**Product**
A tethered, wheeled robot that drives a pan-and-tilt camera through sewer pipes.

**Who and why**
Drain survey crews inspect pipes from a van. They buy through dealers, who also repair, so spares and swaps matter.

**Use**
- Pipes DN 200 to DN 600, changed over at the roadside with hand tools
- 15 m/min in DN 300 and larger; slower is acceptable below
- 200 m of tether, dragging with up to 45 N
- See square into laterals on every side; rotate endlessly, one turn within 15 s
- Enough light for DN 600
- Traceable from the street with a 512 Hz receiver

**Handling**
- 14 kg or less; 550 mm or less from nose to back of tether plug
- Hung from one hook: 300 N
- Hauled out backwards: 500 N
- Knocks on the nose: 300 N from any side
- Camera swapped by hand with the hull still sealed

**Environment**
- IP68 at 10 m of water; sewage, grit, hydrogen sulphide

**Must fit**
- Our surface unit: 60 V DC, 115 W at the robot, CAN data, analogue video
- Our tether: 8.5 mm, polyurethane jacket, 4.7 ohm supply loop at 200 m
- Bearings and shaft seals in ISO or DIN sizes

**Business**
- 200 a year
- Works cost: 6,000 euros

**Making**
We have CNC machining, welding, assembly and a pressure-test bench. Regular suppliers cover castings, forgings, sheet metal, plastics and rubber moulding, gears, heat treatment, grinding, plating, cable and electronics.

The designer's answer:

## What the pipe and the tether ask

The tether needs 45 N. On 140 mm wheels that is 45 / 2 × 0.07 = 1.6 N m a side. Three shaft seals add about 0.2 N m, taking 0.4 N per mm of lip and friction of 0.4. Grip sets the ceiling: 11.0 kg × 9.81 × 0.55 = 59 N.

Ten metres of water is 0.98 bar. I fill hull and camera with nitrogen to 1.1 bar, so a leak blows out and doesn't draw sewage in. Filled at 30 °C and cooled to 10 °C, that falls to 0.96 bar, so the fill must allow for temperature. The shaft seals turn their main lip to the gas and a dust lip to the grit.

At 115 W the tether drops 2.35 A × 4.7 ohm = 11 V, leaving 49 V. An isolated converter for 36 to 75 V makes a steady 24 V from it.

## One chassis for DN 200 and DN 600

| Choice | Taken | Alternative | Why it loses |
|---|---|---|---|
| Pipe range | 110 mm wheels, with 140 mm wheels screwed outside them | Fixed 140 mm wheels, 193 mm over the tyres | At that width a DN 200 bore is only 52 mm high |
| | | Fixed 110 mm wheels | 12.3 m/min with the same gearing |
| Drive | One motor a side, geared to three axles | A motor across the hull at each axle | The motor is 108 mm long, the hull 88 wide |
| Hull | Milled from a block | Die casting | See below |
| Camera mount | Closed cup with a sealed plug | Camera bolted over an open port | Every swap would empty the hull |

A 5.4 kg aluminium block costs about 32 euros at 6 euros a kilogram. A die at an assumed 40,000 euros adds 67 to each of 600 bodies, and the same bores and grooves must still be milled. The cost aim therefore decides for the block.

Axles stand 100 mm apart. A third 110 mm wheel would overlap its neighbours, so the middle one is 86 mm, with 2 mm between tyres. It hangs clear of a flat floor, but 8.5 mm below the belly, so a ridge meets a driven tyre first.

In DN 200 the small tyres bear on their outer shoulders. Their hub flanges stand 1 mm over the rim and clear the wall by 2.5 mm before the rubber squashes.

## Two motors in an 88 mm hull

The motors lie lengthwise, head to tail, on axes 29 mm apart. A gearhead of 16 mm radius then passes the other motor's 12.5 mm can with 0.5 mm to spare. Each mitre pair turns a cross shaft at its own end of the hull; at one end the two shafts would share a line.

A 19-tooth pinion drives a 32-tooth axle gear, and two 50-tooth idlers carry the drive on. All are module 1.25.

- Speed: 60 rpm × 19 / 32 = 35.6 rpm, or 15.7 m/min on 140 mm.
- Torque: 2.2 N m × 32 / 19 = 3.7, about 3.3 N m after losses. The drive board limits each motor to 0.9 A of its rated 1.1, which leaves 3.3 × 0.9 / 1.1 = 2.7 N m, against the 1.8 needed.
- Pinion tooth: 185 N / (7.5 × 1.25 × 0.31) = 64 MPa.

Different speeds on the two sides steer it. Each axle runs in a 6901 bearing in the body and a 6903 in the side cover. The seal outside it is 17 × 28 × 7, from DIN 3760; 17 × 26 × 7 would be a trade size. Its seat has a lead-in only 0.2 mm deep, which leaves the cover bearing a shoulder 0.5 mm wide, or 45 mm². A side load of 300 N on one wheel presses that with 300 / 45 = 6.7 MPa.

## Hanging and hauling

The hook takes a 4 mm stainless plate at the tail. With 300 N square to it, bending at the lug screw is 300 × 16 / 76 = 63 MPa. The M3 lug screw is the weaker link: 300 × 21.8 / 5.8 = 1.1 kN, about half its yield load.

The plug must not carry the haul. A split ball clamps the tether, and two wire ropes tie it to lugs on the rear plate. At 250 N each, a lug sees 250 / (10.8 × 5) = 4.6 MPa, and a rope breaks at 3.5 kN.

Wheels dragged backwards turn their motors into generators. A chopper puts 18 ohm across the 24 V rail at 26.9 V, which burns 40 W into the bottom lid.

## A camera that survives the landing

| Axis | Needed (seal drag) | Available | Speed |
|---|---|---|---|
| Rotation, endless | 0.10 N m | 0.13 × 70 / 17 = 0.53, say 0.5 N m | 29°/s |
| Tilt, ±110° | 0.11 N m | 0.06 × 5.98 = 0.36, say 0.3 N m | 30°/s |

A slip ring feeds the fork through the hollow shaft. A tolerance ring under each output gear slips at 0.9 N m, which leaves 0.22 and 0.15 N m on the small gearheads; their makers must confirm these peaks.

With the head straight, the fork's arms reach 2.5 mm past the camera bezel and take the landing. For 300 N sideways on their tips:

- Front rotation bearing: 300 × 120.5 / 20 = 1.8 kN, against a static rating near 2.5 kN.
- Hollow shaft: 30.2 N m / 290 mm³ = 104 MPa, of about 345 even unhardened.
- Fork arm, counting only its pocket's walls: 300 × 34.5 / 367 = 28 MPa, of 276.

The camera's plug lies off the axis and is its key. A hand-turned ring pulls the flange onto a soft O-ring, then metal to metal.

## Light and locating

A ring of LEDs surrounds the lens for small pipes. For large ones, two standard 20 W halogen reflector lamps, wired in series on 24 V, stand on a bridge over the lid. They clear a DN 300 crown by about 47 mm. The bridge plugs into the lid as it is set down.

The 512 Hz sonde sits on top of the lid, outside the metal.

## Materials and processes at 200 a year

| Pieces | Material | Process | What it asks of the shape |
|---|---|---|---|
| Body, side covers, lids, fork, lamp bridge | Aluminium 6061-T6, bright or anodised | Milled | Rounded pocket corners |
| Hubs, front plate, camera base and head | Aluminium 6061-T6, bright or anodised | Turned, then milled or broached | Round about one axis |
| Axles, cross shafts, camera shaft, trunnions | Stainless 420 | Turned, drive gears hobbed, hardened; seal lands ground | Run-out groove beside each ground shoulder |
| Drive idlers | 42CrMo4 | Turned, hobbed | Open ends for the hob |
| Lifting plate, lamp back, arm covers | Stainless 316 | Laser-cut, drilled | Flat |
| Wheel spacers, locking ring, bezels | Stainless 316 | Turned, drilled where needed | Plain rings |
| Tyres | Natural rubber | Moulded onto the hubs | Knobs that draw to both sides |

Only the tyres need moulds. Motors, bearings, seals, connectors, slip ring, converter and glasses are bought.

## Leads

From the tail socket, 60 V goes to the converter on the bottom lid, and data and video to a control board under the hull's web. A drive board beside it feeds the wheel motors and the twin lamps. The bottom lid's leads have service loops, so it is plugged in 100 mm off the body.

## Building and servicing

1. Bearings and idler pins go into the body, then motors, cross shafts, axles and idlers, and the side covers.
2. Boards, end plates and top lid follow. All board plugs are made from below before the bottom lid closes.
3. Camera and lamps are built aside and fitted. The hull is gassed and its pressure watched.
4. Wheels go on, then the tether.

At the roadside, three M5 screws free each outer wheel and two free the lamps.

## Check against the brief

| Target | Verdict |
|---|---|
| DN 200 to 600, hand tools | Met: large wheels and lamps come off for DN 200, where the sonde clears the crown by 30 mm, and the lamps for DN 250 |
| 15 m/min from DN 300 | To be tested under load in DN 300: the tyres bear on their outer knobs, at 67.9 mm radius, which gives 35.6 rpm × 2π × 0.0679 m = 15.2 m/min; 15.6 in DN 600. Tyres of 135 mm would reach only 14.6 in DN 300. If the rubber squashes by 0.9 mm, the margin is gone, and the gearheads need a lower ratio than 111:1 |
| 200 m, 45 N | To be tested; only 14 N of grip in hand. Ballast up to 14 kg would add 3 × 9.81 × 0.55 = 16 N |
| View and turn | Met: ±110° against 90°, endless, 12.4 s against 15 |
| Light in DN 600 | To be tested |
| 512 Hz | Sonde fitted; range to be tested |
| 14 kg | Met on an 11.0 kg budget; to be weighed |
| 550 mm | Met, 475; 478 with the head part tilted |
| Hook, 300 N | Met: plate at 63 of about 205 MPa, lug screw at half its yield load |
| Haul, 500 N | Lugs (4.6 of 276 MPa) and ropes hold; the ball's grip on the tether is to be tested |
| Nose knock, 300 N | To be tested: fork, shaft and bearings hold, but a tilted head stands out beyond the arms, and the load on its trunnions and glass must first be worked out |
| Camera swap by hand, hull sealed | Hull stays sealed; turning the ring by hand is to be tested, with 14.5 mm beside it to the front tyres; if fingers don't fit, it needs a grip ahead of them |
| IP68 at 10 m; sewage, grit, hydrogen sulphide | To be tested, once the bright aluminium that touches stainless steel is anodised |
| 60 V, 115 W, CAN, video, tether | Gland and eight contacts suit the tether. Power isn't shown until the converter's data sheet gives 84% efficiency: with each wheel motor limited to 0.9 A, (1.8 + 1.7 + 0.5 A) × 24 V = 96 W, within 115 drawn. At their rated 1.1 A the converter would have to reach 92%, and at 1.6 A the robot would draw 141 W |
| ISO and DIN bearings and seals | Bearings met, and seals on axles and rotation; missed on tilt (15 × 21 × 4), a trade size outside DIN 3760. A 15 × 26 × 7 tilt seal won't pass its 24 mm bearing seat and needs thicker arms, whose layout has still to be worked out and isn't in the model below. So I ask the buyer: may the trade size stay there? The answer holds up the release |
| Dealer swaps | Met for camera, lamps and wheels; opening the hull calls for new gas and a leak test |
| 6,000 euros | Not costed, to be done before release; served by two drive motors, the milled hull and standard lamps |

Two more weak spots stay open, and I ask the buyer about both. There is no brake, only shorted windings and gearhead friction; parking on slopes would take motors with brakes. Hauled faster than about 0.35 m/s, an estimate, the wheels skid; if crews do that, each drive needs a clutch.

design.py (build123d, millimetres) builds the pieces and their assembly, and ends with product, the parts list, where each made piece names the folder of its shop programs. Its other words: bodies: what moves as one, the first standing still; joins: how the copies of a body hold; joints: a tree, each at 0 in the pose drawn; couples: gears, screws, belts and cables; rolls: how it runs on the floor; cables: drawn only; order: each copy with the way it comes from, and how far; show: about six seconds of the product at work; along: threaded on before the wire is fixed; yearly: how many are made in a year; spec: the ratings, loads, sizes and flows of such a product; drives: what moves each axis; tools: tool points with their payload. Part 1 of 4:

FILE: design.py
"""Tethered six-wheel sewer inspection crawler with pan-and-tilt camera, twin lamp and ball strain relief.

x runs to the right, y forward and z up; the middle axle lies at y = 0. The left drive is the right one turned half round.
"""

import functools
import math

from build123d import *


# ---------------------------------------------------------------- fits and standards
PITCH = {1.6: 0.35, 2: 0.4, 2.5: 0.45, 3: 0.5, 4: 0.7, 5: 0.8}  # ISO 261 coarse
CLEARANCE = {1.6: 1.8, 2: 2.4, 2.5: 2.9, 3: 3.4, 4: 4.5, 5: 5.5}  # ISO 273 medium
COUNTERBORE = {1.6: (3.4, 1.8), 3: (6, 3.2), 4: (8, 4.2), 5: (9.5, 5.2)}  # for ISO 4762: across, deep
SINK = 2.24  # ISO 10642 head, in thread diameters
LEAD = 0.4  # lead-in of bores and spigots
SLIP = 0.06  # play of a pilot, taken off the shaft
PUSH, PRESS = 0.012, 0.02  # play of a journal that goes through its bearing by hand (g6); grip of a bearing seat or dowel hole (N7)
BOND = 0.02  # film of retaining compound
CIRCLIP = {10: (9.6, 3.3, 1.8, 1.5, 3, 2.4), 17: (16.2, 3.8, 2.3, 1.7, 3.4, 3.3)}  # DIN 471, 1 thick: groove, lug, back, plier hole, width of a lug, gap
CLIP_W = 1.1  # width of their grooves
GROOVE = {2: (2.7, 1.55), 1.5: (2, 1.15)}  # O-ring cord: width and depth of its groove
SEAL_LAND = {2: 2.9, 1.5: 2}  # from the wall of an opening to the middle of its O-ring
SEAL_CONE, SEAL_LEAD = (2, 2), 0.5  # DIN 3760: a shaft's end is so much smaller than the lip's land, over such a length; 30 degree lead-in of a seal's seat
BONDED_M8, BONDED_M12 = (8.7, 10.6, 14, 1), (12.7, 14.6, 18, 1.5)  # bonded seals: inside of the lip; inside, outside and thickness of the steel ring
# Each glass lies on an O-ring of 1.5, whose groove is turned round a rim and closed by the bezel's plain bore. The bezel stops on a shoulder, at 23 % of squeeze.
GLASS_RIM, GLASS_PLAY, GLASS_WASHER = 0.8, 0.25, 0.25  # width of the rim; play of the glass over it; PTFE washer that the bezel turns on
B688, B6800, B6802, B6901, B6903 = (8, 16, 5), (10, 19, 5), (15, 24, 5), (12, 24, 6), (17, 30, 7)  # ISO 15: bore, outside, width

# ---------------------------------------------------------------- wheels
LARGE_D, LARGE_W, LARGE_X = 140, 22, 85.5  # extension wheel: diameter, width, middle of its tread
LARGE_RIM, KNOBS, KNOB_H, KNOB_W = 96, 48, 2.5, 4.2
INNER_D, INNER_RIM, INNER_FLANGE = 110, 92, 94  # the flange is low, since a small pipe meets the tyre on its outer shoulder
MIDDLE_D, MIDDLE_RIM, MIDDLE_FLANGE = 86, 70, 72
TYRE_X0, TYRE_X1, FLANGE_X = 53.5, 71.5, 74  # sides of the inner and middle tyres, outer face of their flange
RIM_WALL = 3.5
HUB_X0, DISH_X, SPACER_X, HUB_X1 = 61, 67, 79, 85  # along the axle: its shoulder, the web of the inner hub, both sides of the large hub's web
WINDOWS, WINDOW_D, WINDOW_PCD = 6, 20, 62  # lightening holes
BOSS_D, WASHER_D, WASHER_T = 38, 18, 4
SPACER_D, SPACER_BORE, SPACER_PCD, REGISTER = 36, 19, 27.5, 1.5  # an extension wheel is screwed to the wheel inside it, over a spacer that is let into both
SPACER_SCREWS = [(SPACER_PCD / 2 * math.cos(math.radians(a)), SPACER_PCD / 2 * math.sin(math.radians(a))) for a in (30, 150, 270)]
HUB_SEAT, LARGE_SEAT = FLANGE_X - REGISTER, SPACER_X + REGISTER
AXLE_Z = LARGE_D / 2
HULL_Z = AXLE_Z - 67.5  # the heights of hull, lamps, strain relief and leads count from here, so that they rise with the axles
AXLE_PITCH = 100
AXLES = (AXLE_PITCH, 0, -AXLE_PITCH)

# ---------------------------------------------------------------- gear train
MODULE, BACKLASH = 1.25, 0.06
PINION_TEETH, AXLE_TEETH, IDLER_TEETH = 19, 32, 50
GEAR_X0, GEAR_X1, POCKET_X = 36, 43.5, 35.5  # sides of the gears, floor of their pocket
IDLER_Y = AXLE_PITCH / 2
IDLER_Z = AXLE_Z + math.sqrt((MODULE * (AXLE_TEETH + IDLER_TEETH) / 2) ** 2 - IDLER_Y**2)
MOTOR_Z = AXLE_Z + MODULE * (AXLE_TEETH + PINION_TEETH) / 2
BUSH_BORE, BUSH_D, BUSH_L = 8.04, 12, 8  # ISO 2795, as delivered: pressed in, its bore closes to 8.007
IDLER_PIN, IDLER_PIN_L, IDLER_PIN_DEEP = 7.97, 20, 6  # 8 e7, which leaves 0.037 of play in the fitted bush
AXLE_END_D, KEY_W, KEY_L, KEY_DEEP, HUB_KEY_DEEP = 12, 4, 10, 2.5, 1.8  # DIN 6885 A 4 x 4
AXLE_END, KEY_X, WHEEL_THREAD = HUB_SEAT - 0.5, HUB_X0 + 0.5 + KEY_L / 2, 9
AXLE_COLLAR, RELIEF_W = GEAR_X1 + 0.4, 1.5  # the grinding wheel runs out in a round groove at the collar
MITRE_MODULE, MITRE_TEETH, MITRE_FACE = 1.5, 16, 5.5
MITRE_HUB, MITRE_BACK, MITRE_PIN = 18, 21.5, 18  # hub diameter; its back and its pin, from the apex
MOTOR_X, MOTOR_FACE = 14.5, 30  # motor axis from the middle; gearhead face from the apex
GEARHEAD_D, GEARHEAD_L, GEARHEAD_BOSS, GEARHEAD_PCD = 32, 43, 16, 26
CAN_D, CAN_L, MOTOR_SHAFT, MOTOR_SHAFT_L = 25, 65, 8, 20  # the can with its encoder
BRACKET_W, BRACKET_T, BRACKET_TOP = 56, 8, HULL_Z + 116
GEARHEAD_SEAT, MOTOR_BEARING_SEAT = (GEARHEAD_BOSS + 0.05, 2.5), B688[1] - 0.015  # N7
LEAD_Z, LEAD_HOLE, LEAD_WEB, LEAD_WELL, LEAD_SLOT = HULL_Z + 104, 14, 1.5, 19, 8  # the grommet's seat, which is open to the top: leads are laid in with their plugs on
BRACKET_Y = AXLE_PITCH - MOTOR_FACE + BRACKET_T / 2
BRACKET_SCREWS, BRACKET_DOWELS, BRACKET_DOWEL_FIT = (MOTOR_X, -MOTOR_X), (-3, -23), (4.02, 5.5)
GEARHEAD_SCREWS = [(sx * GEARHEAD_PCD / 2 / math.sqrt(2), sy * GEARHEAD_PCD / 2 / math.sqrt(2)) for sx in (1, -1) for sy in (1, -1)]

# ---------------------------------------------------------------- body, covers and lids
BODY_W, BODY_Z0, BODY_Z1 = 88, HULL_Z + 37, HULL_Z + 122
BODY_L = 266
SIDE, END = BODY_W / 2, BODY_L / 2
BAY_L, BAY_R, UPPER_BAY_W, LOWER_BAY_W = 236, 7, 57, 55
MOTOR_BAY_W, MOTOR_BAY_L, MOTOR_BAY_Z = 63, 160, HULL_Z + 88  # room for the gearheads
WEB_L, WEB_Z0, WEB_Z1 = 168, HULL_Z + 76, HULL_Z + 82
PORT_D, PORT_Z, PORT_DEEP = 62, HULL_Z + 76, 17.5  # bores for the end plates, on the axis of plug and camera
POCKET_GAP, POCKET_BLEND = 2.5, 12  # pitch circle to the wall of the gear pocket; radius between two lobes
COVER_T, COVER_Z0, COVER_Z1, COVER_R = 8, HULL_Z + 37, HULL_Z + 120, 5
COVER_BOSS_D, COVER_BOSS_X, AXLE_SEAL = 36, 59.5, (17, 28, 7)
AXLE_SEAL_LEAD = (0.2, 15)  # lead-in and its slope in degrees, shallow so that the cover bearing keeps its shoulder
SEAL_DEEP, IDLER_PIN_FIT = B6903[2] + AXLE_SEAL[2] + 0.3, IDLER_PIN + 0.03
COVER_SCREWS = [(s * y, HULL_Z + z) for s in (1, -1) for y, z in ((22.5, 43), (77.5, 43), (125.5, 43), (125.5, 90.5), (77.5, 114), (22.5, 114))]
COVER_THREAD, SUMP_THREAD, END_THREAD = 7.4, 6.8, 9.3  # tapped depths
LID_SCREWS = [(x, y) for x in (39, -39) for y in (-114, -38, 38, 114)]
END_SCREWS = [(side * x, y) for x, y in ((30, 30), (34, -23)) for side in (1, -1)]  # round the end bores
HOOD_EAVE, HOOD_TOP, HOOD_TOP_W, HOOD_TOP_L = HULL_Z + 124, HULL_Z + 143, 70, 200  # the raised top lid
HOOD_ROOM_W, HOOD_LOW_ROOM, HOOD_ROOM, HOOD_ROOM_Y = 50, HULL_Z + 126, HULL_Z + 139, ((-56, 4), (16, 54))  # the rib between the high rooms takes a screw of the sonde
LIP_H, LIP_PLAY, LIP_W, LID_T, LID_R = 2, 0.15, 3, 4, 3  # pilots of both lids; bottom lid
SCALLOP_Z = BODY_Z1 + COVER_T - COUNTERBORE[4][1]
VALVE_Y, VALVE_THREAD, VALVE_WELL, VALVE_Z = 78, (8, 1), 20, HULL_Z + 134  # the fill valve is sunk in the lid
SONDE, SONDE_Y, SONDE_EARS, STEM_D = (16, 40, 11), 35, (60, 3), 8  # it lies along the pipe on top of the lid, outside the metal
SONDE_SCREWS = [(0, SONDE_Y + y) for y in (25, -25)]
CONVERTER, CONVERTER_Y, CONVERTER_FOOT, CONVERTER_THREAD = (50, 28, 13), -100, 2, 3.8  # on a pad of the bottom lid, which cools it
CONVERTER_SCREWS = [(x, CONVERTER_Y) for x in (21.5, -21.5)]
INLET_X, INLET_Z, INLET, OUTLET_X, OUTLET_Z = -10, 6, (9.5, 7), 11, 6  # the converter's 60 V socket, across and deep, and its 24 V lead
SUPPLY_PLUG, PLUG_BEVEL, LATCH_W, LATCH_T, CATCH = (7, 6.5, 7), 1.5, 3, 0.9, (0.6, 3)  # across, in the socket, behind it; two bevels key it; its catch, high and from the mouth
RESISTOR, RESISTOR_Y, RESISTOR_HOLE = (16, 21, 5), 100, 5  # the brake resistor, TO-247, on the lid's other pad; its hole lies so far ahead of its middle
RESISTOR_SCREW = (0, RESISTOR_Y + RESISTOR_HOLE)

# ---------------------------------------------------------------- rear plate and plug: z runs back from the body
PLATE_W, PLATE_Z0, PLATE_Z1, PLATE_CORNER = 84, HULL_Z + 37 - PORT_Z, HULL_Z + 119 - PORT_Z, 7
PLATE_T, STAR_T, PILOT_H = 8, 4, 3
PAD_T = PLATE_T + STAR_T  # the socket's pad stands flush in the lifting plate
STAR = [(8, -38), (8, -34), (21, -29), (41, -29), (41, -9), (36.2, -6.8), (36.2, 10.8), (41, 16), (33, 23), (39, 32), (30, 41), (22, 33), (16, 36), (16, 57)]  # right half of the lifting plate
LUG_SCREW, LUG_THREAD, LUG_EYE, LUG_EYE_Z = 36, 4.8, (10, 8), 48
TOW_Z, TOW_LUG, TOW_HOLE_Z, TOW_END, TOW_PIN = 2, (5, 16), 28, 34, 5  # lugs of the lanyards; their pins lie behind the inner tyres
SOCKET_D, SOCKET_TOP_D, SOCKET_CONE, SOCKET_L = 60, 42, 12, 25
SOCKET_PILOT, SOCKET_PCD, SOCKET_THREAD, SOCKET_SEAL = 28, 38, 6, 49.5
INSERT_D, INSERT_L, INSERT_BACK, PEG_D, PEG_Y = 16, 9, 11, 1.6, -6.9  # each insert stands on a shoulder, and a peg clocks it
SOCKET_SCREWS = [(sx * SOCKET_PCD / 2 / math.sqrt(2), sy * SOCKET_PCD / 2 / math.sqrt(2)) for sx in (1, -1) for sy in (1, -1)]
COLLAR_D, COLLAR_Z0, COLLAR_Z1, COLLAR_THREAD = 40, 16, 33, (33, 1.5)
NOSE_D, NOSE_STEP, TIP_D, TIP_Z, TIP_SEAL_Z, PLUG_FLANGE, PLUG_D, PLUG_L = 24, 12, 22, 0, 9, 28, 25, 57
SOCKET_STEP, SOCKET_FLOOR = NOSE_STEP - 0.5, TIP_Z - 0.5
# The shell's key enters its way 12 mm from home; the collar takes its thread at 9, the contacts meet at 6, and the O-ring enters at 2.5.
PLUG_KEY, PLUG_KEY_Z, PLUG_KEY_R, KEYWAY_W, KEYWAY_Z = (3, 5), 14.5, 13.5, 3.2, 12.5
NUT_D, NUT_Z0, NUT_FLOOR, NUT_Z1, NUT_THREAD = 22, 48, 61, 63, (18, 1.5)
NUT_SHOULDER = NUT_Z0 - 3.5  # leaves the nut room to be drawn up
TETHER_D = 8.5
PLUG_ROOM, SLEEVE_D, SLEEVE_L, SLEEVE_SEAT = 38, 12, 9, 48  # end of the room for the cores; the gland's sealing sleeve
FOLLOWER_Z = SLEEVE_SEAT + SLEEVE_L - 1  # the nut drives the follower so far into the sleeve

# ---------------------------------------------------------------- strain relief: z runs along the tether, toward the robot
BALL_D, BALL_AT, BALL_YAW, BALL_ROLL = 42, (13, -480, HULL_Z + 53), 8, 15
SLIT_W, BALL_BORE = 2.5, 12
NECK_D, NECK_END, RING_D, RING_Z0, RING_Z1, RING_FLATS = 28, 31, 44, 17, 31, 42
RING_SCREW_Z, RING_SCREW_ANGLES = 24, (45, 135, 225, 315)
NECK_GROOVE = (24, 4.4)  # the ring's screws stand in it and press the halves together
GRIP_D, GRIP_W, GRIP_Z = 13.6, 3, (-7, 0, 7)  # grooves that the liner swells into
CLAMP_SCREW_Y, CLAMP_SCREW_Z = 10, -11  # the counterbores open on the back of the ball, one on each side of the slit
CLAMP_SEAT, CLAMP_THREAD_L = 8, 8
LINER_D, LINER_Z0, LINER_L = 13, -26, 56  # the soft liner before the halves squeeze it
JAW_D, JAW_GAP, JAW_W, JAW_THROAT, TERMINAL_D, TERMINAL_L, ROPE_D, SWAGE_L = 11, 5.6, 10, 12, 5, 42, 2.5, 20
CLEVIS_L, CLEVIS_HOLE, KEEPER_R = 14, 12, 5.5  # the pin, its cross hole from the head
ROPE_X, STOP_D, STOP_L, STOP_SEAT = 18, 5, 7, RING_Z0 + 8  # swaged stops of the lanyards in the tow ring

# ---------------------------------------------------------------- twin lamp: z runs forward from the crosspiece
LAMP_X, LAMP_Z, BEZEL_D, LAMP_D, LAMP_COLLAR = 31, HULL_Z + 183, 60, 54, (59, 2)  # the bezel stops on the collar: across, thick
BRIDGE_W, BRIDGE_TOP, LEG_T, LEG_Z = 84, HULL_Z + 156, 4.5, HULL_Z + 130
CORNER_RELIEF, CORNER_RELIEF_X = 4, BRIDGE_W / 2 - LEG_T - 2.2  # a round groove along each inner corner of the bridge
BRIDGE_Y0, BRIDGE_Y1, BRIDGE_SLOT = -81, -44, 1.5
CROSS_R, CROSS_X, FOOT_W = 19, 29, 70
CROSS_Y, CROSS_T, BACK_T = -47, 12, 3
FOOT_Y = BRIDGE_TOP - BRIDGE_SLOT - LAMP_Z
HOUSING_SCREWS, LAMP_SCREW_THREAD = [(0, 14), (0, -14)], 6
LAMP_SCREWS = [(x, y) for x in (LAMP_X, -LAMP_X) for _, y in HOUSING_SCREWS]
FOOT_SCREWS = [(x, CROSS_Y - CROSS_T / 2) for x in (22, -22)]
FOOT_HOLES, FOOT_THREAD = [Location((x, FOOT_Y, -CROSS_T / 2), (90, 0, 0)) for x, _ in FOOT_SCREWS], 10
BRIDGE_SCREWS, BRIDGE_THREAD, NOTCH_Z = [(x, -70) for x in (25, -25)], 9.5, LEG_Z - 0.2
BOOT_Y, BOOT_D, BOOT_Z, BOOT_INLET = -69, 10, -11.5, 7  # holes for its stem and for its inlet under the lamp axis
LAMP_PLUG_FLANGE, LAMP_PLUG_L, LAMP_PLUG_SEAL = (12, 1), 10, -5  # under the boot, the lamp unit plugs into the lid as it is set down
LAMP_SOCKET_THREAD, LAMP_SOCKET_L, LAMP_SOCKET_HEAD, LAMP_SOCKET_FLANGE = (12, 1), 11, (14, 5), (18, 1)  # head: across flats, high
LAMP_WELL, LAMP_WELL_Z = 22, HULL_Z + 136  # the well takes a 14 mm socket wrench, which is up to 21 across
CHANNEL = [(LAMP_X, 0, 6, 0), (-LAMP_X, 0, 6, 0), (0, BOOT_Z, 6, 0)]  # wire room in the crosspiece
CHANNEL_DEEP, LAMP_PILOT, LAMP_PILOT_L, LAMP_PILOT_DEEP, WIRE_HOLE = 6, 16, 4.5, 4.8, 9
LAMP_BACK_D, LAMP_L, LAMP_THREAD, BEZEL_Z0, BEZEL_Z1 = 38, 54, (57, 1), 45, 60
BULB_D, BULB_L, HOLDER_D, HOLDER_Z, GLASS_D, GLASS_T = 50, 40, 17, 5, 55.5, 3  # MR16 with GU5.3 pins
GASKET_T, GASKET_FITTED = 1, 0.8  # soft rings behind a glass, which bear on the bulb or the lens
LAMP_MOUTH, GLASS_Z = BULB_D + 0.4, LAMP_L + GASKET_FITTED
GLASS_SEAT = GLASS_Z + GLASS_T + GLASS_WASHER

# ---------------------------------------------------------------- camera: z runs forward from the body
# The camera is a sealed unit in a closed cup of the front plate. Its plug lies off the axis and is its key: it enters 11.5 mm from home,
# the locking ring takes its thread at 8, and the mount pin in the floor, which carries the torque, enters at 2.5.
# Air and water leave along a flat of the pilot until the flange meets its face seal, 0.35 from home; a room round the pilot takes up that last stroke.
FRONT_BLANK_D, MOUNT_BORE, MOUNT_L, MOUNT_THREAD = 114, 59, 20, (70, 1.5)
MOUNT_PIN, MOUNT_PIN_R, MOUNT_PIN_ANGLE, MOUNT_PIN_DEEP = (3, 6), 20, 150, 3
CUP_FLOOR, CUP_END, AIR_ROOM_D, AIR_ROOM_Z = -12, -17, 64, (3, 15)
VENT_R, VENT_ANGLE, VENT_END = 29, 270, MOUNT_L - 0.3  # the flat lies underneath, and ends short of the sealing face
BASE_Z0, BASE_FLANGE, BASE_Z1, BASE_D, BASE_FLANGE_D = -11.5, 23, 46, 59, 68
LOCK_D, LOCK_Z0, LOCK_Z1 = 78, 12, 27
CHAMBER_D, CHAMBER_Z, BASE_LIP = 56, 8, 27  # room of the gears; the lip behind the bearings is bored with their seat, and centres the motor carrier
CAP_Z, CAP_SEAL_Z, CAP_SLOT, CAP_THREAD, CAP_VALVE = -6, -8.75, (5, 15, 3), 3.5, (6, 0.75)  # the slot leads out from under the slip ring: wide, long, deep
CAP_SCREW, CAP_SCREW_GROOVE, CAP_SCREW_HOLE, CAP_SCREW_SINK = (3, 8), (5.4, 0.8), 3.2, (6.4, 2.6)  # sealing screws: the groove under the head; a fine hole (ISO 273) in a flat seat
CONTACT_Y, CONTACT_SINK, CAMERA_PLUG, CAMERA_SOCKET = -17, 1.5, (14, 17.5), (19, 18)  # 19-way pair: diameter, length
PLUG_TAB, SOCKET_TAB = (20, 16), (26, 21)  # their oblong flanges, which clock them
ROLL_BEARING_Z, ROLL_SPACER, ROLL_SEAL = 10, 13, (20, 30, 7)
ROLL_CLIP_D, ROLL_CLIP_W, ROLL_CLIP_Z = 31.4, 1.3, ROLL_BEARING_Z + 2 * B6903[2] + ROLL_SPACER  # DIN 472, 30 x 1.2
FINE_MODULE, FINE_BACKLASH, FINE_W = 0.5, 0.05, 3
FINE_PINION, ROLL_TEETH, TILT_TEETH, TILT_IDLER_TEETH, TILT_WHEEL_TEETH = 17, 70, 70, 31, 45
CLUTCH = (17, 18, FINE_W)  # tolerance ring under each output gear: shaft, bore, width. It slips at 0.9 N m, so that a knock on the camera spares the gearheads
ROLL_GEAR_Z, ROLL_HUB_D, SHAFT_END = 1.5, 21, -1.1
ROLL_MOTOR_R, ROLL_MOTOR_ANGLE, ROLL_MOTOR_ROOM, ROLL_MOTOR_DEEP = FINE_MODULE * (FINE_PINION + ROLL_TEETH) / 2, 150, (10.8, 20.4, 5.3), 34.5
INDEX_R, INDEX_ANGLE, INDEX_D, INDEX_L, INDEX_Z, MAGNET_T = 22, 30, 5, 20, BASE_Z1 - 1.2, 2  # a Hall switch in the base sees a magnet in the shaft's flange, past the clutch
CARRIER_D, CARRIER_T, CARRIER_PCD, CARRIER_PILOT, CARRIER_BORE, NOTCH_W = 53, 3, 45, (BASE_LIP - 0.02, 1.5), ROLL_HUB_D + 1, 3
CARRIER_Z = CHAMBER_Z - CARRIER_T
CARRIER_POST, CARRIER_STUD = CARRIER_Z - CAP_Z, 8
CARRIER_POSTS = [(CARRIER_PCD / 2 * math.cos(math.radians(a)), CARRIER_PCD / 2 * math.sin(math.radians(a))) for a in (90, 210, 330)]
SMALL_SHAFT, SMALL_FLAT, SMALL_SHAFT_L, SMALL_BOSS, SMALL_SCREWS = 3, 1, 10, 4, [(4.5, 0), (-4.5, 0)]  # face of both camera motors
SLIP_RING_SCREWS, SLIP_RING_L, SLIP_ROTOR_D, SLIP_SLEEVE_Z = [(9, 0), (-9, 0)], 17, 8, 13
SHAFT_BORE, SHAFT_FLANGE_D, FORK_Z0, SHAFT_FLANGE_T = 13.5, 60, BASE_Z1 + 1, 4
FORK_FLOOR, FORK_Z1, TILT_Z = FORK_Z0 + SHAFT_FLANGE_T, FORK_Z0 + 19, FORK_Z0 + 52.5
FORK_D, FORK_H, ARM_END, ARM_H, ARM_R = 88, 70, TILT_Z + 34.5, 47, 8  # the arms stand 2.5 beyond the bezel, so that they take a landing
ARM_X0, ARM_FLOOR, ARM_X1, ARM_COVER_T = 21, 31.5, 37, 3
FORK_SCREWS = [(sx * 12, sy * 21) for sx in (1, -1) for sy in (1, -1)]
FORK_ROOM, FORK_ROOM_R, FORK_ROOM_DEEP = (50, 18), 3, 13.3
FORK_SINK, ARM_THREAD, TRUNNION_HOLE, TILT_BOSS_HOLE, TILT_WIRE_HOLE, TILT_PIN_DEEP, STOP_PIN_DEEP = 3, 5.8, 16, 4.2, 8, 4, 4.5
TILT_SEAL, TILT_SEAL_X = (15, 21, 4), ARM_X0 + 1
TILT_IDLER_Z = TILT_Z - FINE_MODULE * (TILT_TEETH + TILT_IDLER_TEETH) / 2
TILT_MOTOR_Z = TILT_IDLER_Z - FINE_MODULE * (FINE_PINION + TILT_WHEEL_TEETH) / 2
TILT_MOTOR_SCREWS = [(y, TILT_MOTOR_Z) for y, _ in SMALL_SCREWS]
ARM_POCKET = [(0, TILT_Z, 18.5, 0), (0, TILT_MOTOR_Z + 3, 10, 0)]
WHEEL_POCKET, WHEEL_FLOOR, WHEEL_X = [(0, TILT_IDLER_Z, 12.25, 0), (0, TILT_MOTOR_Z, 6, 0)], 28.3, 28.6  # the first stage lies a level deeper
ARM_SCREWS = [(y, z) for y in (17.5, -17.5) for z in (FORK_Z0 + 9, TILT_Z + 20)]
# The set screws are driven from inside the open head, on the dry side of the O-rings, which pass nothing but the head's lead-in.
TRUNNION_D, TRUNNION_X0, TRUNNION_SET, TRUNNION_SEAL, TRUNNION_FLAT, TRUNNION_NOTCH = 13, 10.5, 13.5, 18, 5.8, 4
TRUNNION_BORE, TRUNNION_VENT, TRUNNION_COLLAR = 7, 3, 17.5  # the head's plug passes the one bore, and gas the other
TILT_GEAR_X, TILT_IDLER_BORE, IDLER_HUB, IDLER_FLAT = ARM_FLOOR + 2, 3.04, 8, 3.3
TILT_RANGE, STOP_R, STOP_PIN, SECTOR_R, SECTOR_X = 110, 15, 2.5, 16.5, (ARM_FLOOR + 0.5, ARM_FLOOR + 1.5)  # the stop lies under the tilt gear, away from the wires
HEAD_R, HEAD_W, HEAD_BACK, HEAD_SHOULDER, HEAD_THREAD = 27, 41, -19, 17, (38, 1)  # the bezel stops on the shoulder
HEAD_BORE, HEAD_FLOOR, RECESS_D, RECESS_Z, LENS_Z = 22, -12, 31.4, 20, 26
HEAD_BEZEL_D, HEAD_BEZEL_Z1, APERTURE, WINDOW_GLASS, WINDOW_Z = 41, 32, 30.5, (36.5, 2.5), LENS_Z + GASKET_FITTED
HEAD_FRONT, WINDOW_SEAT = WINDOW_Z - GLASS_PLAY, WINDOW_Z + WINDOW_GLASS[1] + GLASS_WASHER
SPANNER_HOLE, SPANNER_PCD = (2.5, 1.5), 36  # blind holes in the bezel's face, for a pin spanner
SPANNER_HOLES = [(sx * SPANNER_PCD / 2 / math.sqrt(2), sy * SPANNER_PCD / 2 / math.sqrt(2)) for sx in (1, -1) for sy in (1, -1)]
LED_THREAD, TRUNNION_SEAT = 6.2, TRUNNION_D + 0.02
MODULE_FLANGE, LED_BOARD, LED_SCREWS, LED_LEAD = 1.5, (31, 15, 1), [(0, 13), (0, -13)], (9.2, 0)
LED_WINDOW, LENS_SEAL = (8, 4), (11, 19)  # opening in the module's flange, a millimetre clear of the LED board's pads; black ring that keeps their light from the lens

# ---------------------------------------------------------------- boards, under the web with their parts facing down
BOARD_W, BOARD_T, BOARD_R, POST_H, POST_X = 50, 1.6, 2, 6, 12.5
DRIVE_L, DRIVE_Y, CONTROL_L, CONTROL_Y = 72, -46, 74, 31
DRIVE_POSTS = [(x, y) for x in (POST_X, -POST_X) for y in (-20, 24)]
CONTROL_POSTS = [(x, y) for x in (POST_X, -POST_X) for y in (-24, 24)]
WEB_POSTS = [(x, y + DRIVE_Y) for x, y in DRIVE_POSTS] + [(x, y + CONTROL_Y) for x, y in CONTROL_POSTS]
DRIVE_PLUGS = {"supply": (0, -30), "right motor": (-21, -4), "left motor": (21, -4), "lamps": (-17, -30), "link": (0, 32), "brake": (-21, 14)}
LINK = ("+24V", "GND", "+3V3", "LAMP", "R_IN1", "R_IN2", "R_A", "R_B", "L_IN1", "L_IN2", "L_A", "L_B")  # the cores between the two boards
CONTROL_PLUGS = {"link": (0, -33), "tether": (21.5, -14), "camera": (0, 33), "rotation": (-21.5, 9), "sonde": (-21.5, -16)}

# ---------------------------------------------------------------- frames
SIDES = [Location(), Rot(0, 0, 180)]  # right, left
REAR = Plane((0, -END, PORT_Z), (1, 0, 0), (0, -1, 0)).location
FRONT = SIDES[1] * REAR
PLUG = REAR * Pos(0, 0, PAD_T)
LAMPS = Plane((0, CROSS_Y, LAMP_Z), (-1, 0, 0), (0, 1, 0)).location
HEAD = FRONT * Pos(0, 0, TILT_Z)
BALL = Pos(BALL_AT) * Rot(0, 0, BALL_YAW) * Plane((0, 0, 0), (-1, 0, 0), (0, 1, 0)).location * Rot(0, 0, BALL_ROLL)
FLIP = Rot(180, 0, 0)
UP, DOWN = (Align.CENTER, Align.CENTER, Align.MIN), (Align.CENTER, Align.CENTER, Align.MAX)


def across(y, z, x=0, turn=0):
    """A frame whose z runs along +x, with its x along +y before the turn."""
    return Plane((x, y, z), (0, 1, 0), (1, 0, 0)).location * Rot(0, 0, turn)


def at(base, points, z=0):
    return [base * Pos(x, y, z) for x, y in points]


def both(places):
    """Places on the right side, then the same on the left."""
    return [side * place for side in SIDES for place in places]


# ---------------------------------------------------------------- features and sketches
def drilled(d, deep):
    """A plain hole down from each current location."""
    Cylinder(d / 2, deep, align=DOWN, mode=Mode.SUBTRACT)


def seat(d, deep):
    """A bore with its lead-in."""
    drilled(d, deep)
    Cone(d / 2, d / 2 + LEAD, LEAD, align=DOWN, mode=Mode.SUBTRACT)


def bearing_seat(size):
    seat(size[1] - PRESS, size[2])


def seal_seat(d, deep, lead=SEAL_LEAD, slope=30):
    """The seat of a shaft seal, with its shallow lead-in."""
    drilled(d, deep)
    Cone(d / 2, d / 2 + lead, lead / math.tan(math.radians(slope)), align=DOWN, mode=Mode.SUBTRACT)


def tapped(m, deep):
    """A blind thread; its core hole runs two pitches further."""
    drilled(m, deep)
    drilled(m - PITCH[m], deep + 2 * PITCH[m])


def counterbored(m, deep):
    drilled(CLEARANCE[m], deep)
    drilled(*COUNTERBORE[m])


def countersunk(m, deep):
    drilled(CLEARANCE[m], deep)
    Cone(m / 2, SINK * m / 2, (SINK - 1) * m / 2, align=DOWN, mode=Mode.SUBTRACT)


def half_section(*corners):
    """The section of a round piece in the XZ plane, from corners (diameter, z); a third number chamfers the corner, or rounds it if negative."""
    with BuildSketch() as section:
        Polygon(*[(c[0] / 2, c[1]) for c in corners], align=None)
        for d, z, edge in (c for c in corners if len(c) == 3):
            corner = section.vertices().sort_by_distance((d / 2, z, 0))[0]
            chamfer(corner, edge) if edge > 0 else fillet(corner, -edge)
    return Plane.XZ * section.sketch


def ring_groove(d, z, cord, fit=SLIP):
    """Corners of the groove for an O-ring that seals in a bore d, toward +z."""
    wide, deep = GROOVE[cord]
    return [(d - fit, z - wide / 2), (d - 2 * deep, z - wide / 2), (d - 2 * deep, z + wide / 2), (d - fit, z + wide / 2)]


def wheel_relief(d, shoulder, way):
    """Corners of the round groove that a grinding wheel runs out in, from a shoulder to the journal d, which lies that way along z."""
    return [(d - RELIEF_W, shoulder, -0.7), (d - RELIEF_W, shoulder + way * RELIEF_W, -0.7), (d, shoulder + way * RELIEF_W)]


def clip_groove(d, z, fit=0):
    """Corners of a DIN 471 groove that ends at z."""
    return [(d + fit, z - CLIP_W), (CIRCLIP[d][0], z - CLIP_W), (CIRCLIP[d][0], z), (d + fit, z)]


def male_thread(thread, shoulder, end):
    """Corners of a thread that rises from a shoulder, with its relief."""
    d, pitch = thread
    return [(d - 1.5 * pitch, shoulder), (d - 1.5 * pitch, shoulder + 2 * pitch), (d, shoulder + 2 * pitch), (d, end, 0.7 * pitch)]


def female_thread(thread, mouth, floor):
    """Corners of a thread from the floor of its bore to its mouth; it runs out two pitches before the floor."""
    d, pitch = thread
    return [(d - pitch, floor), (d - pitch, floor - 2 * pitch), (d, floor - 2 * pitch), (d, mouth)]


def gland_floor(glass):
    """The floor of the O-ring's groove under a glass; the threads of nose and bezel end there."""
    return glass - GROOVE[1.5][1]


def glazed_nose(thread, shoulder, glass, mouth):
    """Corners of a nose that carries a glass: from the shoulder that stops its bezel, over thread and groove, to the mouth inside the rim."""
    (d, pitch), floor, rim, top = thread, gland_floor(glass), mouth + 2 * GLASS_RIM, glass - GLASS_PLAY
    return [*male_thread(thread, shoulder, floor)[:-1], (d, floor - 0.7 * pitch), (d - 1.4 * pitch, floor), (rim, floor), (rim, top), (mouth, top)]


def bezel_bore(thread, shoulder, glass, lip):
    """Corners inside a bezel, from its lip to its end: the plain bore centres the glass and is the outer wall of the groove."""
    d, pitch = thread
    return [(d - pitch, lip), (d - pitch, gland_floor(glass)), (d, gland_floor(glass)), (d, shoulder)]


def rounded(width, length, radius, grow=0):
    with BuildSketch() as outline:
        RectangleRounded(width + 2 * grow, length + 2 * grow, radius + grow)
    return outline.sketch


def oblong(length, width, grow=0):
    with BuildSketch() as outline:
        SlotOverall(length + 2 * grow, width + 2 * grow)
    return outline.sketch


def disc(d, grow=0):
    with BuildSketch() as outline:
        Circle(d / 2 + grow)
    return outline.sketch


def lobed(lobes, grow=0):
    """An outline round circles (x, y, radius, blend), listed anticlockwise: each meets the next in a hollow blend, or along a tangent."""
    links = []
    for (*a, ra, blend), (*b, rb, _) in zip(lobes, lobes[1:] + lobes[:1]):
        a, b = Vector(*a), Vector(*b)
        far, way = (b - a).length, (b - a).normalized()
        out = Vector(way.Y, -way.X)
        if blend:
            along = ((ra + blend) ** 2 - (rb + blend) ** 2 + far**2) / (2 * far)
            centre = a + way * along + out * math.sqrt((ra + blend) ** 2 - along**2)
            leave, reach = (centre - a).normalized(), (centre - b).normalized()
        else:
            leave = reach = way * ((ra - rb) / far) + out * math.sqrt(1 - ((ra - rb) / far) ** 2)
        links.append((a + leave * (ra + grow), b + reach * (rb + grow), Vector(-leave.Y, leave.X), Vector(-reach.Y, reach.X), blend))
    with BuildSketch() as outline:
        with BuildLine():
            for (start, end, leaving, arriving, blend), following in zip(links, links[1:] + links[:1]):
                TangentArc(start, end, tangent=leaving) if blend else Line(start, end)
                TangentArc(end, following[0], tangent=arriving)
        make_face()
    return outline.sketch


def gear_pocket(grow=0):
    front, middle, rear = [(y, AXLE_Z, MODULE * AXLE_TEETH / 2 + POCKET_GAP, POCKET_BLEND) for y in AXLES]
    idlers = [(y, IDLER_Z, MODULE * IDLER_TEETH / 2 + POCKET_GAP, POCKET_BLEND) for y in (IDLER_Y, -IDLER_Y)]
    pinions = [(y, MOTOR_Z, MODULE * PINION_TEETH / 2 + POCKET_GAP, POCKET_BLEND) for y in (AXLE_PITCH, -AXLE_PITCH)]
    over_middle = (*idlers[0][:3], 35)
    return lobed([rear, idlers[1], middle, idlers[0], front, pinions[0], over_middle, idlers[1], pinions[1]], grow)


# Each face seal: the opening that it runs round, and its cord.
FACE_SEALS = {
    "side": (gear_pocket, 2),
    "top": (functools.partial(rounded, MOTOR_BAY_W, BAY_L, BAY_R), 2),
    "bottom": (functools.partial(rounded, LOWER_BAY_W, BAY_L, BAY_R), 2),
    "end": (functools.partial(disc, PORT_D), 2),
    "socket": (functools.partial(disc, SOCKET_SEAL - 2 * SEAL_LAND[1.5]), 1.5),
    "mount": (functools.partial(disc, MOUNT_BORE), 1.5),
    "lamp": (functools.partial(lobed, CHANNEL), 1.5),
    "fork": (functools.partial(rounded, *FORK_ROOM, FORK_ROOM_R), 1.5),
    "arm": (functools.partial(lobed, ARM_POCKET), 1.5),
}


def seal_line(name, aside=0):
    opening, cord = FACE_SEALS[name]
    return opening(SEAL_LAND[cord] + aside)


def seal_groove(name, *places):
    """Cuts the groove of a face seal down from each place."""
    wide, deep = GROOVE[FACE_SEALS[name][1]]
    for place in places:
        pocket(seal_line(name, wide / 2).face().cut(seal_line(name, -wide / 2).face()), place, deep)


def pocket(outline, place, deep):
    """Cuts a sketch down from a place."""
    extrude(place * outline, deep, dir=-Plane(place).z_dir, mode=Mode.SUBTRACT)


def half_tooth(module, teeth, backlash, radius):
    """Half the angle that a 20 degree involute tooth spans at a radius."""
    pressure = math.radians(20)
    roll = math.acos(min(module * teeth / 2 * math.cos(pressure) / radius, 1))
    return (math.pi / 2 - backlash / module) / teeth + math.tan(pressure) - pressure - math.tan(roll) + roll


def spur(module, teeth, backlash):
    """The outline of a spur gear, with a tooth on +x."""
    pitch = module * teeth / 2
    root, tip = pitch - 1.25 * module, pitch + module
    foot = max(root, pitch * math.cos(math.radians(20)))
    foot = root if foot - root < 0.1 else foot

    def point(k, radius, side):
        angle = 2 * math.pi * k / teeth + side * half_tooth(module, teeth, backlash, radius)
        return radius * math.cos(angle), radius * math.sin(angle)

    edges = []
    for k in range(teeth):
        edges += [Edge.make_three_point_arc(*[point(k, r, side) for r in (foot, pitch, tip)]) for side in (-1, 1)]
        edges += [Edge.make_line(point(k, tip, -1), point(k, tip, 1)), Edge.make_line(point(k, root, 1), point(k + 1, root, -1))]
        edges += [Edge.make_line(point(k, root, side), point(k, foot, side)) for side in (-1, 1) if foot > root]
    return Face(Wire(edges))


def cut_teeth(module, teeth, backlash, z0, z1):
    """Cuts the tooth gaps into a turned blank between two heights."""
    gaps = disc(module * (teeth + 4)).face().cut(spur(module, teeth, backlash))
    pocket(gaps, Pos(0, 0, z1), z1 - z0)


def meshed(turn, teeth, toward, other_teeth):
    """The turn of a gear that lies at the angle toward from one of so many teeth, and meshes with it."""
    return toward + 180 + 180 / other_teeth - (turn - toward) * teeth / other_teeth


def keyway(z0, z1):
    """DIN 6885 hub keyway, on +x."""
    with Locations((0, 0, z0)):
        Box(AXLE_END_D / 2 + HUB_KEY_DEEP, KEY_W, z1 - z0, align=(Align.MIN, Align.CENTER, Align.MIN), mode=Mode.SUBTRACT)


def flat(radius, z0, z1, angle=0):
    """A flat on a shaft, at an angle from +x."""
    with Locations(Rot(0, 0, angle) * Pos(radius, 0, z0)):
        Box(radius, 4 * radius, z1 - z0, align=(Align.MIN, Align.CENTER, Align.MIN), mode=Mode.SUBTRACT)


def radial(angle, radius, z):
    """A frame on the side of a round piece, with its z pointing out and its x along the piece."""
    return Rot(0, 0, angle) * Plane((radius, 0, z), (0, 0, 1), (1, 0, 0)).location


# ================================================================ chassis
def make_body():
    top, bottom = Pos(0, 0, BODY_Z1), Pos(0, 0, BODY_Z0) * FLIP
    faces, floors = both([across(0, 0, SIDE)]), both([across(0, 0, POCKET_X)])
    with BuildPart() as body:
        with Locations((0, 0, BODY_Z0)):
            Box(BODY_W, BODY_L, BODY_Z1 - BODY_Z0, align=UP)
        # motor bay above, board bay below, and the web between them
        pocket(rounded(UPPER_BAY_W, BAY_L, BAY_R), top, BODY_Z1 - WEB_Z1)
        pocket(rounded(MOTOR_BAY_W, MOTOR_BAY_L, BAY_R), top, BODY_Z1 - MOTOR_BAY_Z)
        pocket(rounded(LOWER_BAY_W, BAY_L, BAY_R), bottom, WEB_Z0 - BODY_Z0)
        for place in both([Pos(0, (BAY_L + WEB_L) / 4, WEB_Z1)]):
            pocket(rounded(LOWER_BAY_W, (BAY_L - WEB_L) / 2, BAY_R), place, WEB_Z1 - WEB_Z0)
        with Locations(*both([Pos(x, BRACKET_Y, WEB_Z1) for x in BRACKET_SCREWS])):
            drilled(CLEARANCE[3], WEB_Z1 - WEB_Z0)
        with Locations(*both([Pos(x, BRACKET_Y, WEB_Z1) for x in BRACKET_DOWELS])):
            drilled(4 - PRESS, WEB_Z1 - WEB_Z0)
        with Locations(*at(Location(), WEB_POSTS, WEB_Z1)):
            drilled(3, WEB_Z1 - WEB_Z0)
        # gear pockets with the seats of bearings and idler pins
        for face in faces:
            pocket(gear_pocket(), face, SIDE - POCKET_X)
        for floor in floors:
            with Locations(*at(floor, [(y, AXLE_Z) for y in AXLES])):
                bearing_seat(B6901)
                drilled(B6901[1] - 4, B6901[2] + 0.5)
            with Locations(*at(floor, [(y, MOTOR_Z) for y in (AXLE_PITCH, -AXLE_PITCH)])):
                bearing_seat(B6800)
                drilled(B6800[1] - 3, POCKET_X - UPPER_BAY_W / 2)
            with Locations(*at(floor, [(y, IDLER_Z) for y in (IDLER_Y, -IDLER_Y)])):
                seat(IDLER_PIN - PRESS, IDLER_PIN_DEEP)
        with Locations(REAR, FRONT):
            seat(PORT_D, PORT_DEEP)
        # seal grooves and screw holes of the six faces
        seal_groove("side", *faces)
        seal_groove("top", top)
        seal_groove("bottom", bottom)
        seal_groove("end", REAR, FRONT)
        with Locations(*[p for face in faces for p in at(face, COVER_SCREWS)], *at(top, LID_SCREWS)):
            tapped(4, COVER_THREAD)
        with Locations(*at(bottom, LID_SCREWS)):
            tapped(3, SUMP_THREAD)
        with Locations(*both(at(REAR, END_SCREWS))):
            tapped(5, END_THREAD)
    return body.part


def cover_outline():
    return Pos(0, (COVER_Z0 + COVER_Z1) / 2) * rounded(BODY_L, COVER_Z1 - COVER_Z0, COVER_R)


def make_side_cover():
    """z runs outward from the face that lies on the body."""
    boss, inside = COVER_BOSS_X - SIDE, Rot(0, 180, 0)
    with BuildPart() as cover:
        extrude(cover_outline(), COVER_T)
        chamfer(cover.faces().sort_by(Axis.Z)[-1].edges(), 1)
        with Locations(*[(y, AXLE_Z) for y in AXLES]):
            Cylinder(COVER_BOSS_D / 2, boss, align=UP)
        chamfer(cover.edges().group_by(Axis.Z)[-1], 1)
        with Locations(*at(inside, [(y, AXLE_Z) for y in AXLES])):
            bearing_seat(B6903)
            drilled(AXLE_SEAL[0] + 1, boss)  # the lip keeps grit from the seal
        with Locations(*at(inside, [(y, AXLE_Z) for y in AXLES], -B6903[2])):
            seal_seat(AXLE_SEAL[1], SEAL_DEEP - B6903[2], *AXLE_SEAL_LEAD)
        with Locations(*at(inside, [(y, IDLER_Z) for y in (IDLER_Y, -IDLER_Y)])):
            seat(IDLER_PIN_FIT, IDLER_PIN_DEEP)
        with Locations(*at(Location(), COVER_SCREWS, COVER_T)):
            counterbored(4, COVER_T)
    return cover.part


def leg_notch(side):
    return Pos(side * (BRIDGE_W / 2 - LEG_T + 9.9), (BRIDGE_Y0 + BRIDGE_Y1) / 2) * rounded(20, BRIDGE_Y1 - BRIDGE_Y0 + 4, 2.2)


def hood_rooms():
    """The low room of the top lid, then its high ones."""
    return rounded(HOOD_ROOM_W, BAY_L - UPPER_BAY_W + HOOD_ROOM_W, BAY_R), *[Pos(0, (start + end) / 2) * rounded(HOOD_ROOM_W, end - start, BAY_R) for start, end in HOOD_ROOM_Y]


def make_top_lid():
    under = Pos(0, 0, BODY_Z1 - LIP_H) * FLIP
    with BuildPart() as lid:
        with BuildSketch(Plane.XY.offset(HOOD_EAVE)):
            Rectangle(BODY_W, BODY_L)
        with BuildSketch(Plane.XY.offset(HOOD_TOP)):
            Rectangle(HOOD_TOP_W, HOOD_TOP_L)
        loft(ruled=True)
        with Locations((0, 0, BODY_Z1)):
            Box(BODY_W, BODY_L, HOOD_EAVE - BODY_Z1, align=UP)
        extrude(under * rounded(UPPER_BAY_W, BAY_L, BAY_R, -LIP_PLAY), -LIP_H)
        for room, ceiling in zip(hood_rooms(), (HOOD_LOW_ROOM, HOOD_ROOM, HOOD_ROOM)):
            pocket(room, Pos(0, 0, ceiling), ceiling - BODY_Z1 + LIP_H)
        # scallops for the screw heads, and notches for the legs of the lamp bridge
        with BuildSketch(Plane.XY.offset(SCALLOP_Z)):
            with Locations(*[(x + math.copysign(5, x), y) for x, y in LID_SCREWS]):
                SlotCenterToCenter(10, COUNTERBORE[4][0])
        extrude(amount=HOOD_TOP - BODY_Z1, mode=Mode.SUBTRACT)
        for side in (1, -1):
            pocket(leg_notch(side), Pos(0, 0, HOOD_TOP), HOOD_TOP - NOTCH_Z)
        with Locations(*at(Location(), LID_SCREWS, HOOD_TOP)):
            drilled(CLEARANCE[4], HOOD_TOP - BODY_Z1)
        with Locations(*at(Location(), BRIDGE_SCREWS, HOOD_TOP)):
            tapped(5, BRIDGE_THREAD)
        with Locations((0, BOOT_Y, HOOD_TOP)):
            drilled(LAMP_WELL, HOOD_TOP - LAMP_WELL_Z)
            drilled(LAMP_SOCKET_THREAD[0], HOOD_TOP - HOOD_LOW_ROOM)
        with Locations((0, SONDE_Y, HOOD_TOP)):
            seat(STEM_D, HOOD_TOP - HOOD_ROOM)
        with Locations(*at(Location(), SONDE_SCREWS, HOOD_TOP)):
            tapped(3, SUMP_THREAD)
        with Locations((0, VALVE_Y, HOOD_TOP)):
            drilled(VALVE_WELL, HOOD_TOP - VALVE_Z)
            drilled(VALVE_THREAD[0], HOOD_TOP - HOOD_LOW_ROOM)
    return lid.part


def sump_outline():
    """The inside of the bottom lid's lip, between the pads of converter and brake resistor."""
    return rounded(LOWER_BAY_W - 2 * LIP_W, WEB_L, BAY_R - LIP_W)


def make_bottom_lid():
    with BuildPart() as lid:
        extrude(rounded(BODY_W, BODY_L, LID_R), -LID_T)
        chamfer(lid.faces().sort_by(Axis.Z)[0].edges(), 1)
        extrude(rounded(LOWER_BAY_W, BAY_L, BAY_R, -LIP_PLAY), LIP_H)
        pocket(sump_outline(), Pos(0, 0, LIP_H), LIP_H)
        with Locations(*at(Location(), [*CONVERTER_SCREWS, RESISTOR_SCREW], LIP_H)):
            tapped(3, CONVERTER_THREAD)
        with Locations(*at(FLIP, LID_SCREWS, LID_T)):
            countersunk(3, LID_T)
    return lid.part


def plate_outline():
    with BuildSketch() as outline:
        with Locations((0, (PLATE_Z0 + PLATE_Z1) / 2)):
            Rectangle(PLATE_W, PLATE_Z1 - PLATE_Z0)
        chamfer(outline.vertices(), PLATE_CORNER)
    return outline.sketch


def tow_lugs():
    return [Pos(side * (PLATE_W - TOW_LUG[0]) / 2, TOW_Z) * rounded(*TOW_LUG, 1) for side in (1, -1)]


TOW_HOLES = [Pos(0, TOW_Z) * radial(a, PLATE_W / 2, TOW_HOLE_Z) for a in (0, 180)]

def make_rear_plate():
    face = Pos(0, 0, PAD_T)
    with BuildPart() as plate:
        extrude(plate_outline(), PLATE_T)
        Cylinder(SOCKET_D / 2, PAD_T, align=UP)
        for lug in tow_lugs():
            extrude(lug, TOW_END)
        Cylinder((PORT_D - SLIP) / 2, PILOT_H, align=DOWN)
        chamfer(plate.edges().group_by(Axis.Z)[0], LEAD)
        seal_groove("socket", face)
        with Locations(face):
            seat(SOCKET_PILOT, PAD_T + PILOT_H)
        with Locations(*at(face, SOCKET_SCREWS)):
            drilled(CLEARANCE[3], PAD_T + PILOT_H)
        with Locations(*at(Location(), END_SCREWS, PLATE_T)):
            drilled(CLEARANCE[5], PLATE_T)
        with Locations((0, LUG_SCREW, PLATE_T)):
            tapped(3, LUG_THREAD)
        with Locations(*TOW_HOLES):
            drilled(TOW_PIN + 0.2, TOW_LUG[0])
    return plate.part


def make_lifting_plate():
    """Four ears round the socket, and an eye on top for the hook that lowers the crawler."""
    with BuildPart() as plate:
        with BuildSketch() as outline:
            Polygon(*STAR, *[(-x, y) for x, y in reversed(STAR)], align=None)
            fillet(outline.vertices(), 1.5)
            Circle(SOCKET_D / 2 + 0.2, mode=Mode.SUBTRACT)
            with Locations((0, LUG_EYE_Z)):
                SlotOverall(*LUG_EYE, mode=Mode.SUBTRACT)
        extrude(amount=STAR_T)
        with Locations(*at(Location(), END_SCREWS, STAR_T)):
            drilled(CLEARANCE[5], STAR_T)
        with Locations((0, LUG_SCREW, STAR_T)):
            drilled(CLEARANCE[3], STAR_T)
    return plate.part


def front_plate_section():
    z0, z1 = AIR_ROOM_Z
    return half_section((0, CUP_END), (PORT_D - SLIP, CUP_END, LEAD), (PORT_D - SLIP, 0), (FRONT_BLANK_D, 0), (FRONT_BLANK_D, PLATE_T), *male_thread(MOUNT_THREAD, PLATE_T, MOUNT_L),
                        (MOUNT_BORE, MOUNT_L, LEAD), (MOUNT_BORE, z1), (AIR_ROOM_D, z1), (AIR_ROOM_D, z0), (MOUNT_BORE, z0), (MOUNT_BORE, CUP_FLOOR), (0, CUP_FLOOR))


SOCKET_SEAT = Pos(0, CONTACT_Y, CUP_END) * FLIP
MOUNT_PIN_AXIS = Rot(0, 0, MOUNT_PIN_ANGLE) * Pos(MOUNT_PIN_R, 0)


def make_front_plate():
    with BuildPart() as plate:
        revolve(front_plate_section(), Axis.Z)
        extrude(plate_outline(), MOUNT_L, both=True, mode=Mode.INTERSECT)
        with Locations(*at(Location(), END_SCREWS, PLATE_T)):
            countersunk(5, PLATE_T)
        seal_groove("mount", Pos(0, 0, MOUNT_L))
        with Locations(MOUNT_PIN_AXIS * Pos(0, 0, CUP_FLOOR)):
            drilled(MOUNT_PIN[0] - PRESS, MOUNT_PIN_DEEP)
        pocket(oblong(*SOCKET_TAB, 0.1), SOCKET_SEAT, CONTACT_SINK)
        with Locations(SOCKET_SEAT):
            drilled(CAMERA_SOCKET[0], CUP_FLOOR - CUP_END)
    return plate.part


# ================================================================ wheel drives
def bracket_outline():
    with BuildSketch() as outline:
        Rectangle(BRACKET_W, BRACKET_TOP - WEB_Z1, align=(Align.CENTER, Align.MIN))
        fillet(outline.vertices().group_by(Axis.Y)[-1], 3)
    return outline.sketch


def make_motor_bracket():
    """z runs from the gearhead toward the mitre gear; y is the height over the web."""
    axis = MOTOR_Z - WEB_Z1
    with BuildPart() as bracket:
        extrude(bracket_outline(), BRACKET_T)
        with Locations(Pos(-MOTOR_X, axis) * FLIP):
            seat(*GEARHEAD_SEAT)
        with Locations((-MOTOR_X, axis, BRACKET_T)):  # a bearing takes the mitre gear's side load off the gearhead
            seat(MOTOR_BEARING_SEAT, BRACKET_T)
        with Locations((MOTOR_X, LEAD_Z - WEB_Z1, BRACKET_T)):
            drilled(LEAD_WELL, BRACKET_T - LEAD_WEB)
            drilled(LEAD_HOLE, BRACKET_T)
            Box(LEAD_SLOT, BRACKET_TOP - LEAD_Z, BRACKET_T, align=(Align.CENTER, Align.MIN, Align.MAX), mode=Mode.SUBTRACT)
        with Locations(*at(Pos(-MOTOR_X, axis), GEARHEAD_SCREWS, BRACKET_T)):
            counterbored(3, BRACKET_T)
        with Locations(*[Location((-x, 0, BRACKET_T / 2), (90, 0, 0)) for x in BRACKET_SCREWS]):
            tapped(3, SUMP_THREAD)
        with Locations(*[Location((-x, 0, BRACKET_T / 2), (90, 0, 0)) for x in BRACKET_DOWELS]):
            drilled(*BRACKET_DOWEL_FIT)
    return bracket.part


def cross_shaft_section():
    d, tip, clip = B6800[0], MODULE * (PINION_TEETH + 2), -POCKET_X
    return half_section((0, clip - 3), (d - PUSH, clip - 3, 0.5), *clip_groove(d, clip, -PUSH),
                        (d - PUSH, POCKET_X), (12.5, POCKET_X), (12.5, GEAR_X0), (tip, GEAR_X0), (tip, GEAR_X1), (0, GEAR_X1))


def make_cross_shaft():
    with BuildPart() as shaft:
        revolve(cross_shaft_section(), Axis.Z)
        cut_teeth(MODULE, PINION_TEETH, BACKLASH, GEAR_X0, GEAR_X1)
        with Locations(radial(0, B6800[0] / 2 + 0.5, MOTOR_X - MITRE_PIN)):
            drilled(3 - PRESS, B6800[0] + 1)
    return shaft.part


def axle_section():
    tip, start, inner, outer = MODULE * (AXLE_TEETH + 2), POCKET_X - B6901[2] + 0.2, B6901[0] - PUSH, B6903[0] - PUSH
    return half_section((0, start), (inner, start, 0.5), (inner, POCKET_X), (15.5, POCKET_X), (15.5, GEAR_X0), (tip, GEAR_X0), (tip, GEAR_X1),
                        (21, GEAR_X1), (21, AXLE_COLLAR), *wheel_relief(outer, AXLE_COLLAR, 1), (outer, HUB_X0 - SEAL_CONE[1]), (B6903[0] - SEAL_CONE[0], HUB_X0),
                        (AXLE_END_D - 0.03, HUB_X0), (AXLE_END_D - 0.03, AXLE_END, 0.5), (0, AXLE_END))


def make_axle():
    with BuildPart() as axle:
        revolve(axle_section(), Axis.Z)
        cut_teeth(MODULE, AXLE_TEETH, BACKLASH, GEAR_X0, GEAR_X1)
        with BuildSketch(Plane(radial(0, AXLE_END_D / 2, KEY_X))):
            SlotOverall(KEY_L, KEY_W)
        extrude(amount=-KEY_DEEP, mode=Mode.SUBTRACT)
        with Locations((0, 0, AXLE_END)):
            tapped(5, WHEEL_THREAD)
    return axle.part


def idler_pin_section():
    return half_section((0, 0), (IDLER_PIN, 0, 0.5), (IDLER_PIN, IDLER_PIN_L, 0.5), (0, IDLER_PIN_L))


def make_idler_pin():
    with BuildPart() as pin:
        revolve(idler_pin_section(), Axis.Z)
    return pin.part


def idler_section():
    tip, z0, z1 = MODULE * (IDLER_TEETH + 2), GEAR_X0 - 0.25, GEAR_X1 + 0.25
    return half_section((BUSH_D, z0, 0.3), (18, z0), (18, GEAR_X0), (tip, GEAR_X0), (tip, GEAR_X1), (18, GEAR_X1), (18, z1), (BUSH_D, z1, 0.3))


IDLER_HOLES = (6, 13, 36)  # count, diameter, pitch circle


def make_idler():
    with BuildPart() as idler:
        revolve(idler_section(), Axis.Z)
        cut_teeth(MODULE, IDLER_TEETH, BACKLASH, GEAR_X0, GEAR_X1)
        with Locations((0, 0, GEAR_X1)), PolarLocations(IDLER_HOLES[2] / 2, IDLER_HOLES[0]):
            drilled(IDLER_HOLES[1], BUSH_L)
    return idler.part


# ================================================================ wheels: z is the distance from the robot's middle plane
def large_hub_section():
    z0, z1, inside = LARGE_X - LARGE_W / 2, LARGE_X + LARGE_W / 2, LARGE_RIM - 2 * RIM_WALL
    return half_section((SPACER_BORE, LARGE_SEAT), (SPACER_D, LARGE_SEAT), (SPACER_D, SPACER_X, LEAD), (inside, SPACER_X), (inside, z0, 0.5), (LARGE_RIM, z0), (LARGE_RIM, z1),
                        (inside, z1, 0.5), (inside, HUB_X1), (SPACER_BORE, HUB_X1, LEAD))


def hub_section(rim, flange):
    """A hub that sits on the axle, with a register in its outer face."""
    inside = rim - 2 * RIM_WALL
    return half_section((AXLE_END_D, HUB_X0, 0.3), (inside, HUB_X0), (inside, TYRE_X0, 0.5), (rim, TYRE_X0), (rim, TYRE_X1), (flange, TYRE_X1), (flange, FLANGE_X, 0.5),
                        (SPACER_D, FLANGE_X, LEAD), (SPACER_D, HUB_SEAT), (AXLE_END_D, HUB_SEAT))


def make_large_hub():
    with BuildPart() as hub:
        revolve(large_hub_section(), Axis.Z)
        with Locations((0, 0, HUB_X1)), PolarLocations(WINDOW_PCD / 2, WINDOWS):
            drilled(WINDOW_D, HUB_X1 - SPACER_X)
        with Locations(*at(Location(), SPACER_SCREWS, HUB_X1)):
            drilled(CLEARANCE[5], HUB_X1 - LARGE_SEAT)
    return hub.part


def make_inner_hub():
    with BuildPart() as hub:
        revolve(hub_section(INNER_RIM, INNER_FLANGE), Axis.Z)
        pocket(disc(INNER_RIM - 2 * RIM_WALL).face().cut(disc(BOSS_D).face()), Pos(0, 0, DISH_X), DISH_X - HUB_X0)
        keyway(HUB_X0, HUB_SEAT)
        with Locations((0, 0, FLANGE_X)), PolarLocations(WINDOW_PCD / 2, WINDOWS):
            drilled(WINDOW_D, FLANGE_X - DISH_X)
        with Locations(*at(Location(), SPACER_SCREWS, HUB_SEAT)):
            drilled(5, HUB_SEAT - HUB_X0)
    return hub.part


def make_middle_hub():
    with BuildPart() as hub:
        revolve(hub_section(MIDDLE_RIM, MIDDLE_FLANGE), Axis.Z)
        keyway(HUB_X0, HUB_SEAT)
    return hub.part
